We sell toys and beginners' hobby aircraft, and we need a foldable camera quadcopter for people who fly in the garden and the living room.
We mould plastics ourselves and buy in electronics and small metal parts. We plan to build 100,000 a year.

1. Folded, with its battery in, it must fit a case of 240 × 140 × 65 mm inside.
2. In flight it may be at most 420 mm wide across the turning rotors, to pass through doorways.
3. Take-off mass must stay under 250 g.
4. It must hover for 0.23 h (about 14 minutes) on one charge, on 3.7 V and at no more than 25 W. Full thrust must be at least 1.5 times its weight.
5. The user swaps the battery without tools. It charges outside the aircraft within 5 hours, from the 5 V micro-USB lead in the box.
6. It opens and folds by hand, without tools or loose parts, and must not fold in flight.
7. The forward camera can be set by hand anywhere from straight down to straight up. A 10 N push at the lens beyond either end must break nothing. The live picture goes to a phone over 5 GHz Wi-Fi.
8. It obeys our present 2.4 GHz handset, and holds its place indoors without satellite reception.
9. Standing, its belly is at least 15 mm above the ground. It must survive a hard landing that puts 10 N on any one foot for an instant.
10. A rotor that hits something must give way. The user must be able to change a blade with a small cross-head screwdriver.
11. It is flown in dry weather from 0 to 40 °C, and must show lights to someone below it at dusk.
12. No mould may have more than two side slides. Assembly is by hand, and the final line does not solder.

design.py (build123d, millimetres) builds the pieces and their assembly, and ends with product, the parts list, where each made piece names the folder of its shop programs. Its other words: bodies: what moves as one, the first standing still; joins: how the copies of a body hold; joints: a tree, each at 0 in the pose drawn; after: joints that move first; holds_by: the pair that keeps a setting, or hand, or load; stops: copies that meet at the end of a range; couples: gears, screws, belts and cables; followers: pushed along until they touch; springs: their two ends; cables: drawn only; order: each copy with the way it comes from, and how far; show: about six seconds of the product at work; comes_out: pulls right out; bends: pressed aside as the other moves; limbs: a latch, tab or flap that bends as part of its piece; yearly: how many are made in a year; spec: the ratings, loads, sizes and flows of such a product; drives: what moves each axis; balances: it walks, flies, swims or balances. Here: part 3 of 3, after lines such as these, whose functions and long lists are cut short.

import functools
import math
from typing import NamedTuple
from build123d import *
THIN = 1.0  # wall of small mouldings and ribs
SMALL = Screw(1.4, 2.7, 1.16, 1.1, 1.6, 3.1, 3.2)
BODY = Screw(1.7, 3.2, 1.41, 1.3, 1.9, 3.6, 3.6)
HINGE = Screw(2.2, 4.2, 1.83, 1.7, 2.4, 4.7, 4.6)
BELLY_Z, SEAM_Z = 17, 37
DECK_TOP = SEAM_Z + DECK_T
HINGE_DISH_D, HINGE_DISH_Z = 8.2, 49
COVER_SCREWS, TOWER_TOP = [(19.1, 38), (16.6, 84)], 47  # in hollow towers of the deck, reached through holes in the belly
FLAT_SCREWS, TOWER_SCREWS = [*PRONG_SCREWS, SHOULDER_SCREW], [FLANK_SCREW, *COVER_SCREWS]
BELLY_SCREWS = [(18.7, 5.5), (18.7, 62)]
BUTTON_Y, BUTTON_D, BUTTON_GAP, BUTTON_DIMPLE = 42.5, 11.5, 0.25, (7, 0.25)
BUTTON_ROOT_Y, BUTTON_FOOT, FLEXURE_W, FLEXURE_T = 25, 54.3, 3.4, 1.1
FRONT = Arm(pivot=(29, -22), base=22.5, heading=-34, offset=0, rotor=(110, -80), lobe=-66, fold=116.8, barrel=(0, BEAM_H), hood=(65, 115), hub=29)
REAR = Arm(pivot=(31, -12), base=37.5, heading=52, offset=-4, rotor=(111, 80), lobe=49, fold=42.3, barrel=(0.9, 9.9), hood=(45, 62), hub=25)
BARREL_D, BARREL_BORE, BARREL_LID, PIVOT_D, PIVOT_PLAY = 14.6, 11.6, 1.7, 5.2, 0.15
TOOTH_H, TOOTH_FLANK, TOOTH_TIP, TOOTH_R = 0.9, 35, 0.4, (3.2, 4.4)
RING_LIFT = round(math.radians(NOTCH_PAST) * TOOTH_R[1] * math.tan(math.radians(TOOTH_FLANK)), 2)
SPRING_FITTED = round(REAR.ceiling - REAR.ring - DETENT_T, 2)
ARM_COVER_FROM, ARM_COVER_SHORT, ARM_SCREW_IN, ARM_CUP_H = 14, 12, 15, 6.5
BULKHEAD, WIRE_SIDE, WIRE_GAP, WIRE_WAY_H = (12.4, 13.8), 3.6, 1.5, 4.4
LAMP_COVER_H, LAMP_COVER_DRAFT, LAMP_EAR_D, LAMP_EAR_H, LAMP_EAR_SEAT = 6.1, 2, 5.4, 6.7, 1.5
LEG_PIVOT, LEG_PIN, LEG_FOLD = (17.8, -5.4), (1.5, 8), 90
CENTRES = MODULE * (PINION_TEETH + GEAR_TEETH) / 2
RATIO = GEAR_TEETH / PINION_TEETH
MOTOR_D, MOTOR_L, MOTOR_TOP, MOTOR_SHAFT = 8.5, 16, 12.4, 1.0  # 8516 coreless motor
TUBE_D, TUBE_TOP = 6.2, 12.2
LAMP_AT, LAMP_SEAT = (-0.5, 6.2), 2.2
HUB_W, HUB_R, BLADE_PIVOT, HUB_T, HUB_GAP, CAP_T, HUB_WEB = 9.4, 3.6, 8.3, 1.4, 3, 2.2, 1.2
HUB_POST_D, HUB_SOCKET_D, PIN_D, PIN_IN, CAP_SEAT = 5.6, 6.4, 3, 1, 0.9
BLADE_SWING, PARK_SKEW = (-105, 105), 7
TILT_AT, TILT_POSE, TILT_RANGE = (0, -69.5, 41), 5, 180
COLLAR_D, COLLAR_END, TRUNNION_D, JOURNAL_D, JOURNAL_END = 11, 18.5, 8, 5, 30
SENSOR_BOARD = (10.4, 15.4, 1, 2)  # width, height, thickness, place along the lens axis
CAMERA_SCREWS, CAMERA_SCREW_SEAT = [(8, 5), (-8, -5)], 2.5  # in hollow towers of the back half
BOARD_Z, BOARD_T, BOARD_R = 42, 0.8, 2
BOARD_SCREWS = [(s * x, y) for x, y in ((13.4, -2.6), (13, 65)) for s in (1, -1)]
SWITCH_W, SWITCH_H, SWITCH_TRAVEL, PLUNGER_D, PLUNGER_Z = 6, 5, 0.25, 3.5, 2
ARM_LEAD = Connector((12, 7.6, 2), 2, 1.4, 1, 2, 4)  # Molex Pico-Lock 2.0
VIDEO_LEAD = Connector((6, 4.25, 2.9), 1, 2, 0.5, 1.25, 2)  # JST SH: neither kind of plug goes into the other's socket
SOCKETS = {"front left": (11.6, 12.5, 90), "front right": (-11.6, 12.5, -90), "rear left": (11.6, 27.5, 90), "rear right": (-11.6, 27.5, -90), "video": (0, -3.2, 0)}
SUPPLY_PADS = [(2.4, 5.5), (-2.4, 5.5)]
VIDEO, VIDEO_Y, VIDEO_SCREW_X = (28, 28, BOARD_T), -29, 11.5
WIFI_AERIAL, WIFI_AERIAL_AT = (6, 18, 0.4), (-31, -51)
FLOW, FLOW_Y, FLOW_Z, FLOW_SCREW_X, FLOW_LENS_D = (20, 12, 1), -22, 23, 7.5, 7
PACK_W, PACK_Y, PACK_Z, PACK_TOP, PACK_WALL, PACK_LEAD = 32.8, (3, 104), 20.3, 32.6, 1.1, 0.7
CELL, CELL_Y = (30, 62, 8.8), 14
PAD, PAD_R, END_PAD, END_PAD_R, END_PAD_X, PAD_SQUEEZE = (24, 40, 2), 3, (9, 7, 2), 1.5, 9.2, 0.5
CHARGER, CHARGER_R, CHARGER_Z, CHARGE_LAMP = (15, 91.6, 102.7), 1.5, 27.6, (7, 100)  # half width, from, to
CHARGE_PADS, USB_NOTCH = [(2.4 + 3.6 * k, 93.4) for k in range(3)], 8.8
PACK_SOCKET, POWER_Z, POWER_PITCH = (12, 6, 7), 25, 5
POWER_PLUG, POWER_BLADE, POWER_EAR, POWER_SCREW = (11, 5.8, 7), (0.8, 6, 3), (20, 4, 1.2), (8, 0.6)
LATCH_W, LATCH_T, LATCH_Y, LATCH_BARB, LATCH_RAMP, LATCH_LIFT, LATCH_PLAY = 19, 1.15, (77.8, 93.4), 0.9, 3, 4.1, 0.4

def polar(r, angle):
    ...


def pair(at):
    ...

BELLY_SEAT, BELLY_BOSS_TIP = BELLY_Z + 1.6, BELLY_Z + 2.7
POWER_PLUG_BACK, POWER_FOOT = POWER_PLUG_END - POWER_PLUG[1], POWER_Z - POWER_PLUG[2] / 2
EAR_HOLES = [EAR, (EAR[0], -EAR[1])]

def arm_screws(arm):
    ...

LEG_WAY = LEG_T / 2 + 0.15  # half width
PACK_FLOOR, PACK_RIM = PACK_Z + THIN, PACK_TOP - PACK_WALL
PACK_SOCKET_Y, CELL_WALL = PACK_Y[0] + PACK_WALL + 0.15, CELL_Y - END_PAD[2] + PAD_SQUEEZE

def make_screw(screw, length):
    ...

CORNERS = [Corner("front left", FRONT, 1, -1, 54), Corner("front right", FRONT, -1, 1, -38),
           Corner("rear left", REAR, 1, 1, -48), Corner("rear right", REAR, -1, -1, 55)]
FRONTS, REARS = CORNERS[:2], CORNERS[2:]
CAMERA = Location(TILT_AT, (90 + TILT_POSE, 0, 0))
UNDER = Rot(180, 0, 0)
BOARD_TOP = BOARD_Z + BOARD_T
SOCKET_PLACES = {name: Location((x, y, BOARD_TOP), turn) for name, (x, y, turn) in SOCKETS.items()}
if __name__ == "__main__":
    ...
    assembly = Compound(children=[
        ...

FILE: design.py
        *[c.at(REAR.pivot, HINGE_DISH_Z) * make_screw(HINGE, 8) for c in REARS],  # Hinge screw
        *[Pos(*at, SEAM_Z) * UNDER * make_screw(BODY, 6) for left in FLAT_SCREWS for at in pair(left)],  # Deck screw
        *[Pos(*at, TOWER_TOP - THIN) * UNDER * make_screw(BODY, 6) for left in TOWER_SCREWS for at in pair(left)],  # Deck screw
        *[Pos(*at, BELLY_SEAT) * UNDER * make_screw(BODY, 6) for left in BELLY_SCREWS for at in pair(left)],  # Belly screw
        *[c.pod * Pos(*at, -LAMP_EAR_SEAT) * UNDER * make_screw(SMALL, 5) for c in CORNERS for at in EAR_HOLES],  # Pod screw
        *[c.root * Pos(x, c.side * y, ARM_CUP_H - THIN) * UNDER * make_screw(SMALL, 5) for c in CORNERS for x, y in arm_screws(c.arm)],  # Arm screw
        *[CAMERA * Pos(*at, CAMERA_SCREW_SEAT) * UNDER * make_screw(SMALL, 5) for at in CAMERA_SCREWS],  # Camera screw
        *[c.rotor(c.arm.hub + HUB_T + HUB_GAP + CAP_SEAT) * make_screw(SMALL, 10) for c in CORNERS],  # Hub screw
        *[Pos(*at, BOARD_TOP) * make_screw(SMALL, 4) for at in BOARD_SCREWS + pair((VIDEO_SCREW_X, VIDEO_Y))],  # Board screw
        *[Pos(*at, FLOW_Z + FLOW[2]) * make_screw(SMALL, 4) for at in pair((FLOW_SCREW_X, FLOW_Y))],  # Board screw
        Pos(0, BUTTON_ROOT_Y, BUTTON_FOOT) * UNDER * make_screw(SMALL, 4),  # Board screw
        *[Pos(*at, POWER_FOOT + POWER_EAR[2]) * make_screw(SMALL, 4) for at in pair(POWER_SCREW)],  # Board screw
    ])


# ================================================================ the product
GREY, DARK, WHITE = "#7d8085 plastic", "#4b4d52 plastic", "white plastic"
UP, DOWN = [0, 0, 1], [0, 0, -1]
WAYS = [k - 1.5 for k in range(4)]  # of a plug, in pitches from its middle
MOTOR_NAME = "coreless brushed motor 8.5 x 16 with knurled 1 mm shaft, 15000 rpm/V, 3.7 V 10 W"
CAMERA_NAME, SWITCH_NAME = "2 MP camera module with M8 lens, 3.3 V 0.3 W", "tact switch 6 x 6 x 5, 2.6 N, 12 V 50 mA"
FULL_THRUST, HARD_LANDING = 0.75, 10  # N: of one rotor, and on one foot for the instant of a drop
MOTOR_RATED, MOTOR_PEAK, MOTOR_RPM, GEAR_EFFICIENCY = 0.0012, 0.002, 39000, 0.9  # N m, N m, rpm under the rotor's load


def copies(piece, *numbers):
    return [f"{piece}-{n}" for n in numbers]


def spot(place, *point):
    return [round(v, 3) for v in (place * Pos(*point)).position]


def put(names, way, travel):
    return {"put": names if isinstance(names, list) else [names], "from": list(way), "travel": travel}


def moulded(name, material="ABS", finish=GREY):
    return {name: {"folder": name.lower().replace(" ", "_"), "material": material, "finish": finish}}


def bought(name, what, material, finish, grams):
    return {name: {"bought": what, "material": material, "finish": finish, "grams": grams}}


def lead(d, finish, stations):
    """A cable through (body, point) stations; a third entry gives the direction there."""
    points = [Vector(s[1]) for s in stations]
    ways = [Vector(s[2]) if len(s) > 2 else (points[k + 1] - points[k]).normalized() + (points[k] - points[k - 1]).normalized() for k, s in enumerate(stations)]
    return {"d": d, "finish": finish, "through": [[s[0], list(p), [round(v, 3) for v in w.normalized()]] for s, p, w in zip(stations, points, ways)]}


def plug_end(name, kind, pin):
    """Where a core enters its plug, and the way that it runs there."""
    place, (_, long, high) = SOCKET_PLACES[name], kind.size
    return "body", spot(place, pin * kind.pitch, -long / 2 - kind.out, high / 2), (place * Pos(0, 1)).position - place.position


def arm_lead(c, start, z, d, finish, pin, beside=0.0):
    """From the pod along the channel, through the bulkhead's slot, round the outside of the barrel in its hood, and in a loose bow to its plug."""
    arm, body, pod_x = c.arm, f"{c.name} arm", c.arm.pod.position.X
    own = lambda x, y, z: (body, spot(c.root, x, c.side * y, z))
    heading = lambda angle: Vector(polar(1, c.heading(arm.heading + angle)))
    fixed = lambda x, y, z: ("body", (c.side * x, y, z))
    lane, r, level, rank = arm.offset + WIRE_SIDE + beside, (BARREL_D + WIRE_GAP) / 2 + 0.1 + beside, arm.base + z, z - WIRE_WAY_H / 2 + 2 * beside
    channel = [(*own(pod_x - 12, arm.offset - 0.5 + beside, z + 4), heading(180)), *((*own(x, lane, z), heading(180)) for x in (pod_x - 30, ARM_COVER_FROM + ARM_SCREW_IN, BULKHEAD[1]))]
    hooded = [(*own(*polar(r, angle), z), heading(angle + 90)) for angle in arm.hood]
    end = plug_end(c.name, ARM_LEAD, pin)
    _, y, top = end[1]
    if arm is FRONT:
        inside = [(*fixed(11, -25, level + 3), (-c.side, 0.1, 0.4)), (*fixed(5 + rank, -19, level + 7), (0, 1, 0.5)), (*fixed(8 + rank, -10.5, SEAM_Z + 1), UP), fixed(10 + rank, -5.5, 46), fixed(15, 1.8, 48 + rank)]
    else:
        inside = [(*fixed(18, -7.5, level + 4), (-0.8 * c.side, 0.2, 0.6)), (*fixed(14.2, -1.5, 48.5 + rank), (0, 1, 0.2)), fixed(19.5, 12, 48.5 + rank)]
    return lead(d, finish, start + channel + hooded + inside + [(*fixed(20.8, y - 3.6, top + 1.8), (0.2 * c.side, 1, -0.5)), end])


def corner_leads(c):
    """Two cores for the motor, red and blue if it turns clockwise, and two for the lamp."""
    body, inward = f"{c.name} arm", list((c.pod * Pos(-1, 0)).position - c.pod.position)
    pod = lambda x, y, z: (body, spot(c.pod, x, y, z))
    tail, beside, low = MOTOR_TOP - MOTOR_L - 0.6, LEG_WAY + 1.8, 1.7
    motor = lambda s: [(*pod(CENTRES - 1, s * beside, tail), inward), (*pod(-1.8, s * beside, tail), inward), (*pod(-5.8, s * beside, 0), UP)]
    lamp = lambda x: [(*pod(LAMP_AT[0] + x, LAMP_AT[1], LAMP_SEAT + 5), Vector(inward) + Vector(UP)), pod(-5.5, 3.5, 8.6 + x / 4)]
    plus, minus = ("red rubber", "blue rubber") if c.spin > 0 else ("white rubber", "black rubber")
    return [arm_lead(c, motor(-1), low, 1.1, minus, WAYS[0]), arm_lead(c, motor(1), low + 1.1, 1.1, plus, WAYS[1]),
            arm_lead(c, lamp(-1.25), low + 1.9, 0.5, "yellow rubber", WAYS[2], -0.3), arm_lead(c, lamp(1.25), low + 1.9, 0.5, "black rubber", WAYS[3], 0.3)]

def camera_lead(d, finish, lift):
    """Out through the left trunnion and back along the prong."""
    z = TILT_AT[2] + lift
    return lead(d, finish, [("camera", spot(CAMERA, 3, lift, SENSOR_BOARD[3] - d / 2), (1, 0, 0)), ("camera", spot(CAMERA, 16, lift, 0), (1, 0, 0)), ("body", (JOURNAL_END + 1.5, TILT_AT[1], z), (1, 0, 0)),
                            ("body", (36, -64.5, z), (0, 1, 0)), ("body", (36, -53, z + 0.5), (0, 1, 0)), ("body", (24, -41, z + 2.5)), ("body", (12.5, VIDEO_Y - 9, z + 3.3), (-1, 0, 0))])


def video_lead(finish, pin):
    """From the video module to its plug on the flight board."""
    return lead(0.7, finish, [("body", (0.7 * pin - 10.5, VIDEO_Y + 12.5, 44.5), (0, 1, 0)), ("body", (0.85 * pin - 5.2, -12 - pin / 3, 46)), plug_end("video", VIDEO_LEAD, pin)])


def supply_lead(finish, pad):
    """From the battery plug to the flight board, long enough for the board to be held aside while the plug is screwed down."""
    x, y = pad
    return lead(1.6, finish, [("body", (x, POWER_PLUG_BACK, POWER_Z), (0, -1, 0)), ("body", (x, -14.5, POWER_Z + 5), UP), ("body", (x, -8, 35), (0, 1, 0)),
                              ("body", (x, y - 6, 35.5), (0, 1, 0.2)), ("body", (x, y, BOARD_Z), UP)])


def charge_lead(finish, pad, x):
    """From the cell's protection board, along the top of the cell, to the charge board."""
    top, back = PACK_FLOOR + CELL[2] + 0.4, (0, 1, 0)
    return lead(0.7, finish, [("battery", (x, CELL_Y + 2, top), back), ("battery", (x, CELL_Y + CELL[1] - 4, top), back), ("battery", (pad[0] + 1, pad[1] - 7, top)),
                              ("battery", (*pad, CHARGER_Z + BOARD_T), (0, 0.6, -0.8))])


def corner_parts(k, c):
    """The copies that belong to one corner."""
    n, end, hand = k + 1, c.name.split()[0].title(), "Anticlockwise blade" if c.spin > 0 else "Clockwise blade"
    parts = {piece: f"{piece}-{n}" for piece in ("Hinge shim", "Detent ring", "Detent spring", "Motor carrier", "Lamp cover", "Lamp", "Motor", "Armature", "Pinion", "Rotor shaft", "Hub", "Hub cap", "Hub screw",
                                                 "Leg pin", "Leg pad")}
    parts |= {piece: f"{end} {piece.lower()}-{k % 2 + 1}" for piece in ("Arm cover", "Leg", "Gear")}
    parts |= {piece: copies(piece, 2 * n - 1, 2 * n) for piece in ("Bush", "Pod screw", "Arm screw")}
    return parts | {"Arm": f"{c.name.capitalize()} arm-1", "Blade": copies(hand, k // 2 * 2 + 1, k // 2 * 2 + 2)}


def parked(c, turns=0):
    """The hub across the arm, and both blades swung in to lie along it."""
    inward = c.heading(c.arm.heading + 180 + PARK_SKEW * (c.arm is FRONT))
    wrapped = lambda angle, span: (angle + span / 2) % span - span / 2
    turn = wrapped(inward + 90 - c.pose, 180)
    return {f"{c.name} rotor": 360 * turns + c.spin * turn} | {f"{c.name} blade {k + 1}": c.spin * wrapped(inward - c.pose - turn - 180 * k, 360) for k in (0, 1)}


PARTS = [corner_parts(k, c) for k, c in enumerate(CORNERS)]
CAMERA_PARTS = ["Camera front-1", "Camera back-1", "Lens ring-1", "Lens glass-1", "Front camera-1", "Friction ring-1", *copies("Camera screw", 1, 2)]
SOCKET_PARTS, PLUG_PARTS = [*copies("Socket", 1, 2, 3, 4), "Video socket-1"], [*copies("Plug", 1, 2, 3, 4), "Video plug-1"]
PACK_PARTS = ["Battery tray-1", "Battery lid-1", "Pack socket-1", "Cell-1", "Cell pad-1", "End pad-1", "End pad-2", "Charge board-1"]
bodies, joins, joints, stops, couples, followers, springs, drives, cables, arm_groups = {"body": ["Upper shell-1"]}, [], [], [], [], [], [], [], [], []
for c, p in zip(CORNERS, PARTS):
    arm, rotor, motor_body, detent_body, fold, leg = (f"{c.name} {word}" for word in ("arm", "rotor", "motor", "detent", "fold", "leg"))
    track, crosswise = "Lower shell-1" if c.arm is FRONT else "Deck-1", [round(v, 4) for v in (c.pod * Pos(0, 1)).position - c.pod.position]
    open_stop, folded_stop = ("Lower shell-1", f"{c.name.replace('front', 'Rear')} arm-1") if c.arm is FRONT else ("Deck-1", "Rear cover-1")
    bodies[arm] = [p["Arm"], p["Arm cover"], p["Motor carrier"], p["Lamp cover"], p["Leg pin"], p["Leg pad"], p["Lamp"], p["Motor"], *p["Bush"], *p["Pod screw"], *p["Arm screw"]]
    bodies[rotor] = [p["Gear"], p["Rotor shaft"], p["Hub"], p["Hub cap"], p["Hub screw"]]
    bodies[motor_body] = [p["Armature"], p["Pinion"]]
    bodies[detent_body], bodies[leg] = [p["Detent ring"]], [p["Leg"]]
    joins += [[part, p["Motor carrier"], "press"] for part in (p["Motor"], *p["Bush"])] + [[p["Lamp"], p["Motor carrier"], "glue"]]
    joins += [[p["Pinion"], p["Armature"], "press"], [p["Rotor shaft"], p["Gear"], "press"], [p["Leg pin"], p["Lamp cover"], "press"], [p["Leg pad"], p["Lamp cover"], "glue"]]
    # "after" is the order in which a hand folds it: nothing locks an arm but its detent
    joints += [
        {"name": fold, "type": "hinge", "on": "body", "moves": arm, "at": spot(c.root, 0, 0, 5), "axis": [0, 0, c.side], "range": [0, c.arm.fold], "holds_by": [p["Detent ring"], track],
         "after": parked(c) | ({f"{c.name.replace('front', 'rear')} fold": REAR.fold} if c.arm is FRONT else {})},
        {"name": detent_body, "type": "slide", "on": arm, "moves": detent_body, "at": spot(c.hinge(c.arm.ring), 0, 0, 0), "axis": UP, "range": [-RING_LIFT, TOOTH_H - RING_LIFT + 0.1]},
        {"name": leg, "type": "hinge", "on": arm, "moves": leg, "at": spot(c.pod, LEG_PIVOT[0], 0, LEG_PIVOT[1]), "axis": crosswise, "range": [0, LEG_FOLD],
         "holds_by": [p["Leg pad"], p["Leg"]], "lifted": True},
        {"name": rotor, "type": "hinge", "on": arm, "moves": rotor, "at": spot(c.pod, 0, 0, TUBE_TOP / 2), "axis": [0, 0, c.spin]},
        {"name": motor_body, "type": "hinge", "on": arm, "moves": motor_body, "at": spot(c.pod, CENTRES, 0, MOTOR_TOP - 2), "axis": [0, 0, c.spin]}]
    for k, blade in enumerate(p["Blade"]):  # free on their pins: the spin flings them out and holds them there
        name = f"{c.name} blade {k + 1}"
        bodies[name] = [blade]
        joints.append({"name": name, "type": "hinge", "on": rotor, "moves": name, "at": spot(c.blade(k), 0, 0, 0), "axis": [0, 0, c.spin], "range": list(BLADE_SWING), "holds_by": "load"})
    stops += [{"joint": fold, "at": at, "between": [p["Arm"], other]} for at, other in ((0, open_stop), (c.arm.fold, folded_stop))]
    stops += [{"joint": leg, "at": at, "between": [p["Leg"], p["Lamp cover"]]} for at in (0, LEG_FOLD)]
    couples.append({"follows": motor_body, "drive": rotor, "ratio": -RATIO, "between": [p["Pinion"], p["Gear"]]})
    followers.append({"joint": detent_body, "between": [p["Detent ring"], track], "toward": -1})
    seat = c.hinge(c.arm.ceiling)
    springs.append({"copy": p["Detent spring"], "from": [detent_body, spot(seat, 0, 0, -SPRING_FITTED)], "to": [arm, spot(seat, 0, 0, 0)]})
    drives.append({"joint": rotor, "by": [p["Motor"], p["Armature"]], "rated": round(MOTOR_RATED * RATIO * GEAR_EFFICIENCY, 4),
                   "peak": round(MOTOR_PEAK * RATIO * GEAR_EFFICIENCY, 4), "speed": round(6 * MOTOR_RPM / RATIO, -3)})
    cables += corner_leads(c)
    arm_groups += [
        {"group": f"{c.name} drive", "steps": [{"put": [p["Motor carrier"]]}, put(p["Bush"][0], DOWN, 6), put([p["Bush"][1], p["Lamp"]], UP, 16), put([p["Motor"], p["Armature"]], DOWN, 20),
                                               put(p["Pinion"], UP, 6), put(p["Rotor shaft"], DOWN, 24), put(p["Gear"], UP, 10)]},
        {"group": f"{c.name} foot", "steps": [{"put": [p["Lamp cover"]]}, put(p["Leg pad"], DOWN, 10), put(p["Leg"], DOWN, 8), put(p["Leg pin"], crosswise, 12)]},
        {"group": arm, "steps": [{"put": [p["Arm"]]}, put(f"@{c.name} drive", DOWN, 35), put(p["Arm cover"], DOWN, 10), put(p["Arm screw"], DOWN, 14),
                                 put(f"@{c.name} foot", DOWN, 10), put(p["Pod screw"], DOWN, 15)]}]


def hinge_steps(corners):
    """All from above and in view: the ring on its post with its teeth in the open notches, the spring into it, the arm over both, and the shim."""
    parts = [PARTS[CORNERS.index(c)] for c in corners]
    return [put([p["Detent ring"] for p in parts], UP, 12), put([p["Detent spring"] for p in parts], UP, 12),
            *(put(f"@{c.name} arm", UP, 25) for c in corners), put([p["Hinge shim"] for p in parts], UP, 8)]


LENS_WAY = (CAMERA * Pos(0, 0, 1)).position - CAMERA.position
TILT_ENDS = [-TILT_RANGE / 2 - TILT_POSE, TILT_RANGE / 2 - TILT_POSE]
SHOW_TURNS = 4
SPIN = {f"{c.name} rotor": 360 * SHOW_TURNS / 2 for c in CORNERS}
STOWED = {joint: value for c in CORNERS for joint, value in parked(c, SHOW_TURNS).items()}
SPUN = {joint: value for joint, value in STOWED.items() if joint.endswith("rotor")}

product = {
    "name": "Folding camera quadcopter",
    "yearly": 100000,
    "pieces": {
        **moulded("Upper shell"), **moulded("Rear cover"), **moulded("Lower shell"), **moulded("Deck"), **moulded("Power button"),
        **moulded("Front left arm"), **moulded("Front right arm"), **moulded("Rear left arm"), **moulded("Rear right arm"),
        **moulded("Front arm cover"), **moulded("Rear arm cover"), **moulded("Motor carrier", "PA6-GF30", "black plastic"), **moulded("Front leg", finish=DARK), **moulded("Rear leg", finish=DARK),
        **moulded("Lamp cover", "PC", "clear"), **moulded("Detent ring", "acetal (POM)", WHITE),
        **moulded("Pinion", "PA6", WHITE), **moulded("Front gear", "acetal (POM)", WHITE), **moulded("Rear gear", "acetal (POM)", WHITE),
        **moulded("Hub"), **moulded("Hub cap"), **moulded("Clockwise blade", "PP"), **moulded("Anticlockwise blade", "PP"),
        **moulded("Camera front"), **moulded("Camera back"), **moulded("Lens ring", finish="chrome"),
        **moulded("Battery tray"), **moulded("Battery lid"),
        "Detent spring": {"folder": "detent_spring", "material": "stainless steel 304", "finish": "stainless steel"},
        "Rotor shaft": {"folder": "rotor_shaft", "material": "stainless steel 304", "finish": "stainless steel"},
        "Cell pad": {"folder": "cell_pad", "material": "foam", "finish": "black foam"},
        "End pad": {"folder": "end_pad", "material": "foam", "finish": "black foam"},
        "Charge board": {"folder": "charge_board", "material": "FR4", "finish": "green"},
        "Flight board": {"folder": "flight_board", "material": "FR4", "finish": "green"},
        **bought("Motor", MOTOR_NAME, "steel", "nickel", 4.0), **bought("Armature", MOTOR_NAME, "steel", "steel", 0.1),
        **bought("Bush", "sintered bronze flanged bush 2 x 4 x 3", "sintered bronze", "bronze", 0.2),
        **bought("Hinge shim", "acetal shim washer 5.5 x 10 x 0.5", "acetal (POM)", WHITE, 0.04), **bought("Leg pin", "pin 1.5 x 8 with a knurled end", "steel", "nickel", 0.11),
        **bought("Front camera", CAMERA_NAME, "plastic", "black plastic", 1.2), **bought("Lens glass", CAMERA_NAME, "glass", "#1f3d3a plastic", 0.2),
        **bought("Flow camera", "optical flow camera module, 3.3 V 0.2 W", "plastic", "black plastic", 0.8),
        **bought("Video module", "5 GHz Wi-Fi video module for two cameras, 3.7 V 1.3 W", "FR4", "green plastic", 3.0),
        **bought("Power switch", SWITCH_NAME, "plastic", "steel", 0.2), **bought("Switch plunger", SWITCH_NAME, "plastic", "black plastic", 0.03),
        **bought("Socket", "Molex Pico-Lock 2.0 socket, 4 ways, 5 A", "PA6", "black plastic", 0.2), **bought("Plug", "Molex Pico-Lock 2.0 plug, 4 ways, 5 A", "PA6", "black plastic", 0.15),
        **bought("Video socket", "JST SH 1.0 socket, 4 ways, 1 A", "PA6", WHITE, 0.08), **bought("Video plug", "JST SH 1.0 plug, 4 ways, 1 A", "PA6", WHITE, 0.05),
        **bought("Aerial", "2.4 GHz wire aerial, 29 long", "copper", "grey plastic", 0.1), **bought("Wi-Fi aerial", "5 GHz self-adhesive foil aerial 6 x 18", "plastic", "black plastic", 0.1),
        **bought("Power plug", "two-blade battery plug 15 A with mounting ears", "PA6", "black plastic", 0.8), **bought("Pack socket", "two-blade battery socket 15 A", "PA6", "black plastic", 0.7),
        **bought("Cell", "lithium polymer cell 3.7 V 1600 mAh with protection board and thermistor", "lithium polymer", "aluminium", 29.5),
        "Lamp": {"bought": "LED 3"}, "Friction ring": {"bought": "ORING 5x1.5"}, "Leg pad": {"bought": "FOOT 4x3"},
        "Hinge screw": {"bought": "TAPPING 2.2x8"}, "Deck screw": {"bought": "TAPPING 1.7x6"}, "Belly screw": {"bought": "TAPPING 1.7x6"},
        "Pod screw": {"bought": "TAPPING 1.4x5"}, "Arm screw": {"bought": "TAPPING 1.4x5"}, "Camera screw": {"bought": "TAPPING 1.4x5"},
        "Hub screw": {"bought": "TAPPING 1.4x10", "finish": "blackened steel"}, "Board screw": {"bought": "TAPPING 1.4x4"},
    },
    "bodies": bodies | {"camera": CAMERA_PARTS, "battery": PACK_PARTS, "switch": ["Switch plunger-1"]},
    "joins": joins + [["Lens ring-1", "Camera front-1", "glue"], ["Battery lid-1", "Battery tray-1", "weld"], ["Cell pad-1", "Cell-1", "glue"], ["Power switch-1", "Flight board-1", "solder"],
                      *([pad, "Cell-1", "glue"] for pad in copies("End pad", 1, 2)), ["Wi-Fi aerial-1", "Deck-1", "glue"], ["Aerial-1", "Flight board-1", "solder"],
                      *([socket, "Flight board-1", "solder"] for socket in SOCKET_PARTS), *([plug, socket, "press"] for plug, socket in zip(PLUG_PARTS, SOCKET_PARTS))],
    "joints": joints + [
        {"name": "camera tilt", "type": "hinge", "on": "body", "moves": "camera", "at": list(TILT_AT), "axis": [1, 0, 0], "range": TILT_ENDS, "holds_by": ["Friction ring-1", "Upper shell-1"]},
        {"name": "switch", "type": "slide", "on": "body", "moves": "switch", "at": [0, BUTTON_Y, BOARD_TOP + 3], "axis": UP, "range": [-SWITCH_TRAVEL, 0]},
        {"name": "battery", "type": "slide", "on": "body", "moves": "battery", "at": [0, 50, POWER_Z], "axis": [0, 1, 0], "range": [0, 95], "comes_out": True, "after": {"battery latch": LATCH_LIFT}}],
    "limbs": [
        {"name": "button", "of": "Power button-1", "box": [[-BUTTON_D, BUTTON_ROOT_Y + 3, BOARD_TOP], [BUTTON_D, BUTTON_Y + BUTTON_D, 62]],
         "at": [0, BUTTON_ROOT_Y + 3, BUTTON_FOOT + FLEXURE_T / 2], "axis": [-1, 0, 0], "range": [0, 0.8]},
        {"name": "battery latch", "of": "Battery tray-1", "box": [[-LATCH_W / 2 - 0.5, LATCH_Y[0], BELLY_Z - 1], [LATCH_W / 2 + 0.5, LATCH_Y[1] + 0.5, PACK_FLOOR + 0.5]],
         "at": [0, LATCH_Y[0], PACK_Z + LATCH_T / 2], "axis": [1, 0, 0], "range": [0, LATCH_LIFT]}],
    "stops": stops + [{"joint": "camera tilt", "at": at, "between": ["Camera back-1", "Deck-1"]} for at in TILT_ENDS],
    "couples": couples,
    "followers": followers + [{"joint": "switch", "between": ["Switch plunger-1", "button"], "toward": 1}],
    "springs": springs,
    "bends": [[p["Leg pad"], p["Leg"]] for p in PARTS],  # the corner of the leg's head squeezes the rubber pad on its way past centre
    "drives": drives,
    "balances": True,
    # Supply rails
    #   VBAT  cell, 3.7 V, 7 A in hover and 13.7 A at most: power plug, two leads, J1 of the flight board
    #   VSW   VBAT behind the latch Q6, 0.5 A: regulator, lamps, and the video module at J6
    #   +3V0  regulator U5, 50 mA: controller U1, inertial sensor U2, barometer U3, receiver U4, shunt amplifier U6
    #   VBUS  the pack's micro-USB socket, 5 V, 0.5 A: the charge board, with three leads to the cell's plus, minus and thermistor
    # Loads and inputs
    #   motors, 1.7 A each in hover and 3.3 A at peak torque: low-side switches Q1 to Q4, pins 1 and 2 of J2 to J5, one pair along each arm
    #     U1 reads each motor's shunt through U6, cuts the duty back above 3.3 A, and stops all motors if one stays at that limit for 0.3 s (a blocked rotor)
    #   lamps, 8 mA each: switch Q5, pins 3 and 4 of J2 to J5, one pair along each arm
    #   front camera, through the left trunnion, and flow camera: fed and read by the video module, which talks to U1 at J6
    #   aerials: a wire on the flight board, and a foil on the deck with its coaxial lead to the video module
    #   power button SW1: sets the latch and is read by U1; held down, it cuts the motors and lets the latch go
    "cables": cables + [
        *(supply_lead(finish, pad) for pad, finish in zip(SUPPLY_PADS, ("red rubber", "black rubber"))),
        *(lead(1.6, finish, [("battery", (x, PACK_SOCKET_Y + PACK_SOCKET[1], POWER_Z), (0, 1, 0)), ("battery", (x, CELL_Y, POWER_Z), (0, 1, 0))])
          for (x, _), finish in zip(SUPPLY_PADS, ("red rubber", "black rubber"))),
        camera_lead(0.5, "red rubber", 0.75), camera_lead(0.9, "grey rubber", 0), camera_lead(0.5, "black rubber", -0.75),
        *(charge_lead(f"{colour} rubber", pad, PAD[0] / 2 + 0.4 + 0.7 * k) for k, (colour, pad) in enumerate(zip(("red", "black", "white"), CHARGE_PADS))),
        lead(0.3, "orange plastic", [("body", (0, FLOW_Y + 3, FLOW_Z + FLOW[2]), UP), ("body", (0, FLOW_Y - 5, 30), UP), ("body", (0, FLOW_Y + 4, 33.5), (0, 1, 0)), ("body", (0, -11.5, SEAM_Z + 2), UP),
                                     ("body", (0, VIDEO_Y + 13.7, BOARD_TOP + 0.7), (0, -1, 0))]),  # the flow camera's ribbon, with a service loop
        *(video_lead(f"{colour} rubber", pin) for colour, pin in zip(("red", "black", "white", "yellow"), WAYS)),
        lead(1.1, "grey rubber", [("body", (-11.5, VIDEO_Y - 9, BOARD_TOP + 1.4), (-1, 0, 0)), ("body", (-25, -39, 42)), ("body", (*WIFI_AERIAL_AT, DECK_TOP + 0.9), (0, -1, -0.1))]),
    ],
    # The body is built up from the belly. Every lead comes with its plug on, and is plugged in while the boards lie open.
    # The battery plug hangs on the flight board's leads, and goes down through the deck's window just before it.
    "order": [
        *arm_groups,
        {"group": "camera", "steps": [{"put": ["Camera front-1"]}, put("Lens ring-1", LENS_WAY, 8), put(["Front camera-1", "Lens glass-1"], -LENS_WAY, 30), put("Camera back-1", -LENS_WAY, 22),
                                      put(copies("Camera screw", 1, 2), -LENS_WAY, 28), put("Friction ring-1", (1, 0, 0), 8)]},
        {"group": "cover", "steps": [{"put": ["Rear cover-1"]}, put("Power button-1", DOWN, 26), put("Board screw-9", DOWN, 22)]},
        {"group": "board", "steps": [{"put": ["Flight board-1"]}, put(["Power switch-1", "Switch plunger-1"], UP, 10), put([*SOCKET_PARTS, "Aerial-1"], UP, 10)]},
        {"group": "cell", "steps": [{"put": ["Cell-1"]}, put("Cell pad-1", UP, 5), put(copies("End pad", 1, 2), (0, -1, 0), 5)]},
        {"group": "battery", "steps": [{"put": ["Battery tray-1"]}, put(["Pack socket-1", "Charge board-1"], UP, 12), put("@cell", UP, 12), put("Battery lid-1", UP, 12)]},
        {"put": ["Lower shell-1"]}, put("Flow camera-1", UP, 22), put(copies("Board screw", 7, 8), UP, 20),
        *hinge_steps(FRONTS), put("Deck-1", UP, 22), put(copies("Hinge screw", 1, 2), UP, 20), put(copies("Belly screw", *range(1, 5)), DOWN, 20),
        *hinge_steps(REARS), put("Power plug-1", UP, 25), put(copies("Board screw", 10, 11), UP, 28),
        put("@board", UP, 15), put(["Video module-1", "Wi-Fi aerial-1"], UP, 15), put(copies("Board screw", *range(1, 7)), UP, 15), put("@camera", UP, 20),
        *(put(plug, (*polar(1, turn - 90), 0), 7) for plug, (_, _, turn) in zip(PLUG_PARTS, SOCKETS.values())),
        put("Upper shell-1", UP, 26), put(copies("Hinge screw", 3, 4), UP, 20), put(copies("Deck screw", *range(1, 9)), DOWN, 38),
        put("@cover", UP, 26), put(copies("Deck screw", *range(9, 13)), DOWN, 38),
        put([p["Hub"] for p in PARTS], UP, 6), put([blade for p in PARTS for blade in p["Blade"]], UP, 10), put([p["Hub cap"] for p in PARTS], UP, 5), put([p["Hub screw"] for p in PARTS], UP, 14),
        put("@battery", (0, 1, 0), 100),
    ],
    "show": [{"light": True, "seconds": 0.2}, {"move": SPIN | {"camera tilt": 80}, "seconds": 1.2, "steady": True}, {"move": SPUN | {"camera tilt": -60}, "seconds": 1.2, "steady": True},
             {"move": STOWED | {"camera tilt": 0} | {f"{c.name} leg": LEG_FOLD for c in CORNERS}, "seconds": 0.7},
             {"move": {f"{c.name} fold": REAR.fold for c in REARS}, "seconds": 0.6}, {"move": {f"{c.name} fold": FRONT.fold for c in FRONTS}, "seconds": 0.9},
             {"move": {f"{c.name} fold": 0 for c in FRONTS}, "seconds": 0.7}, {"move": {f"{c.name} fold": 0 for c in REARS}, "seconds": 0.5}, {"move": {f"{c.name} leg": 0 for c in CORNERS}, "seconds": 0.4}],
    "spec": {"grams": 175, "volts": 3.7, "watts": 25, "run_hours": 0.23,
             "loads": [*({"on": p["Hub cap"], "newtons": FULL_THRUST, "way": UP} for p in PARTS),
                       *({"on": p["Leg"], "newtons": HARD_LANDING, "way": UP} for c, p in zip(CORNERS, PARTS) if c.side > 0)]},  # the right side is the mirror image
}
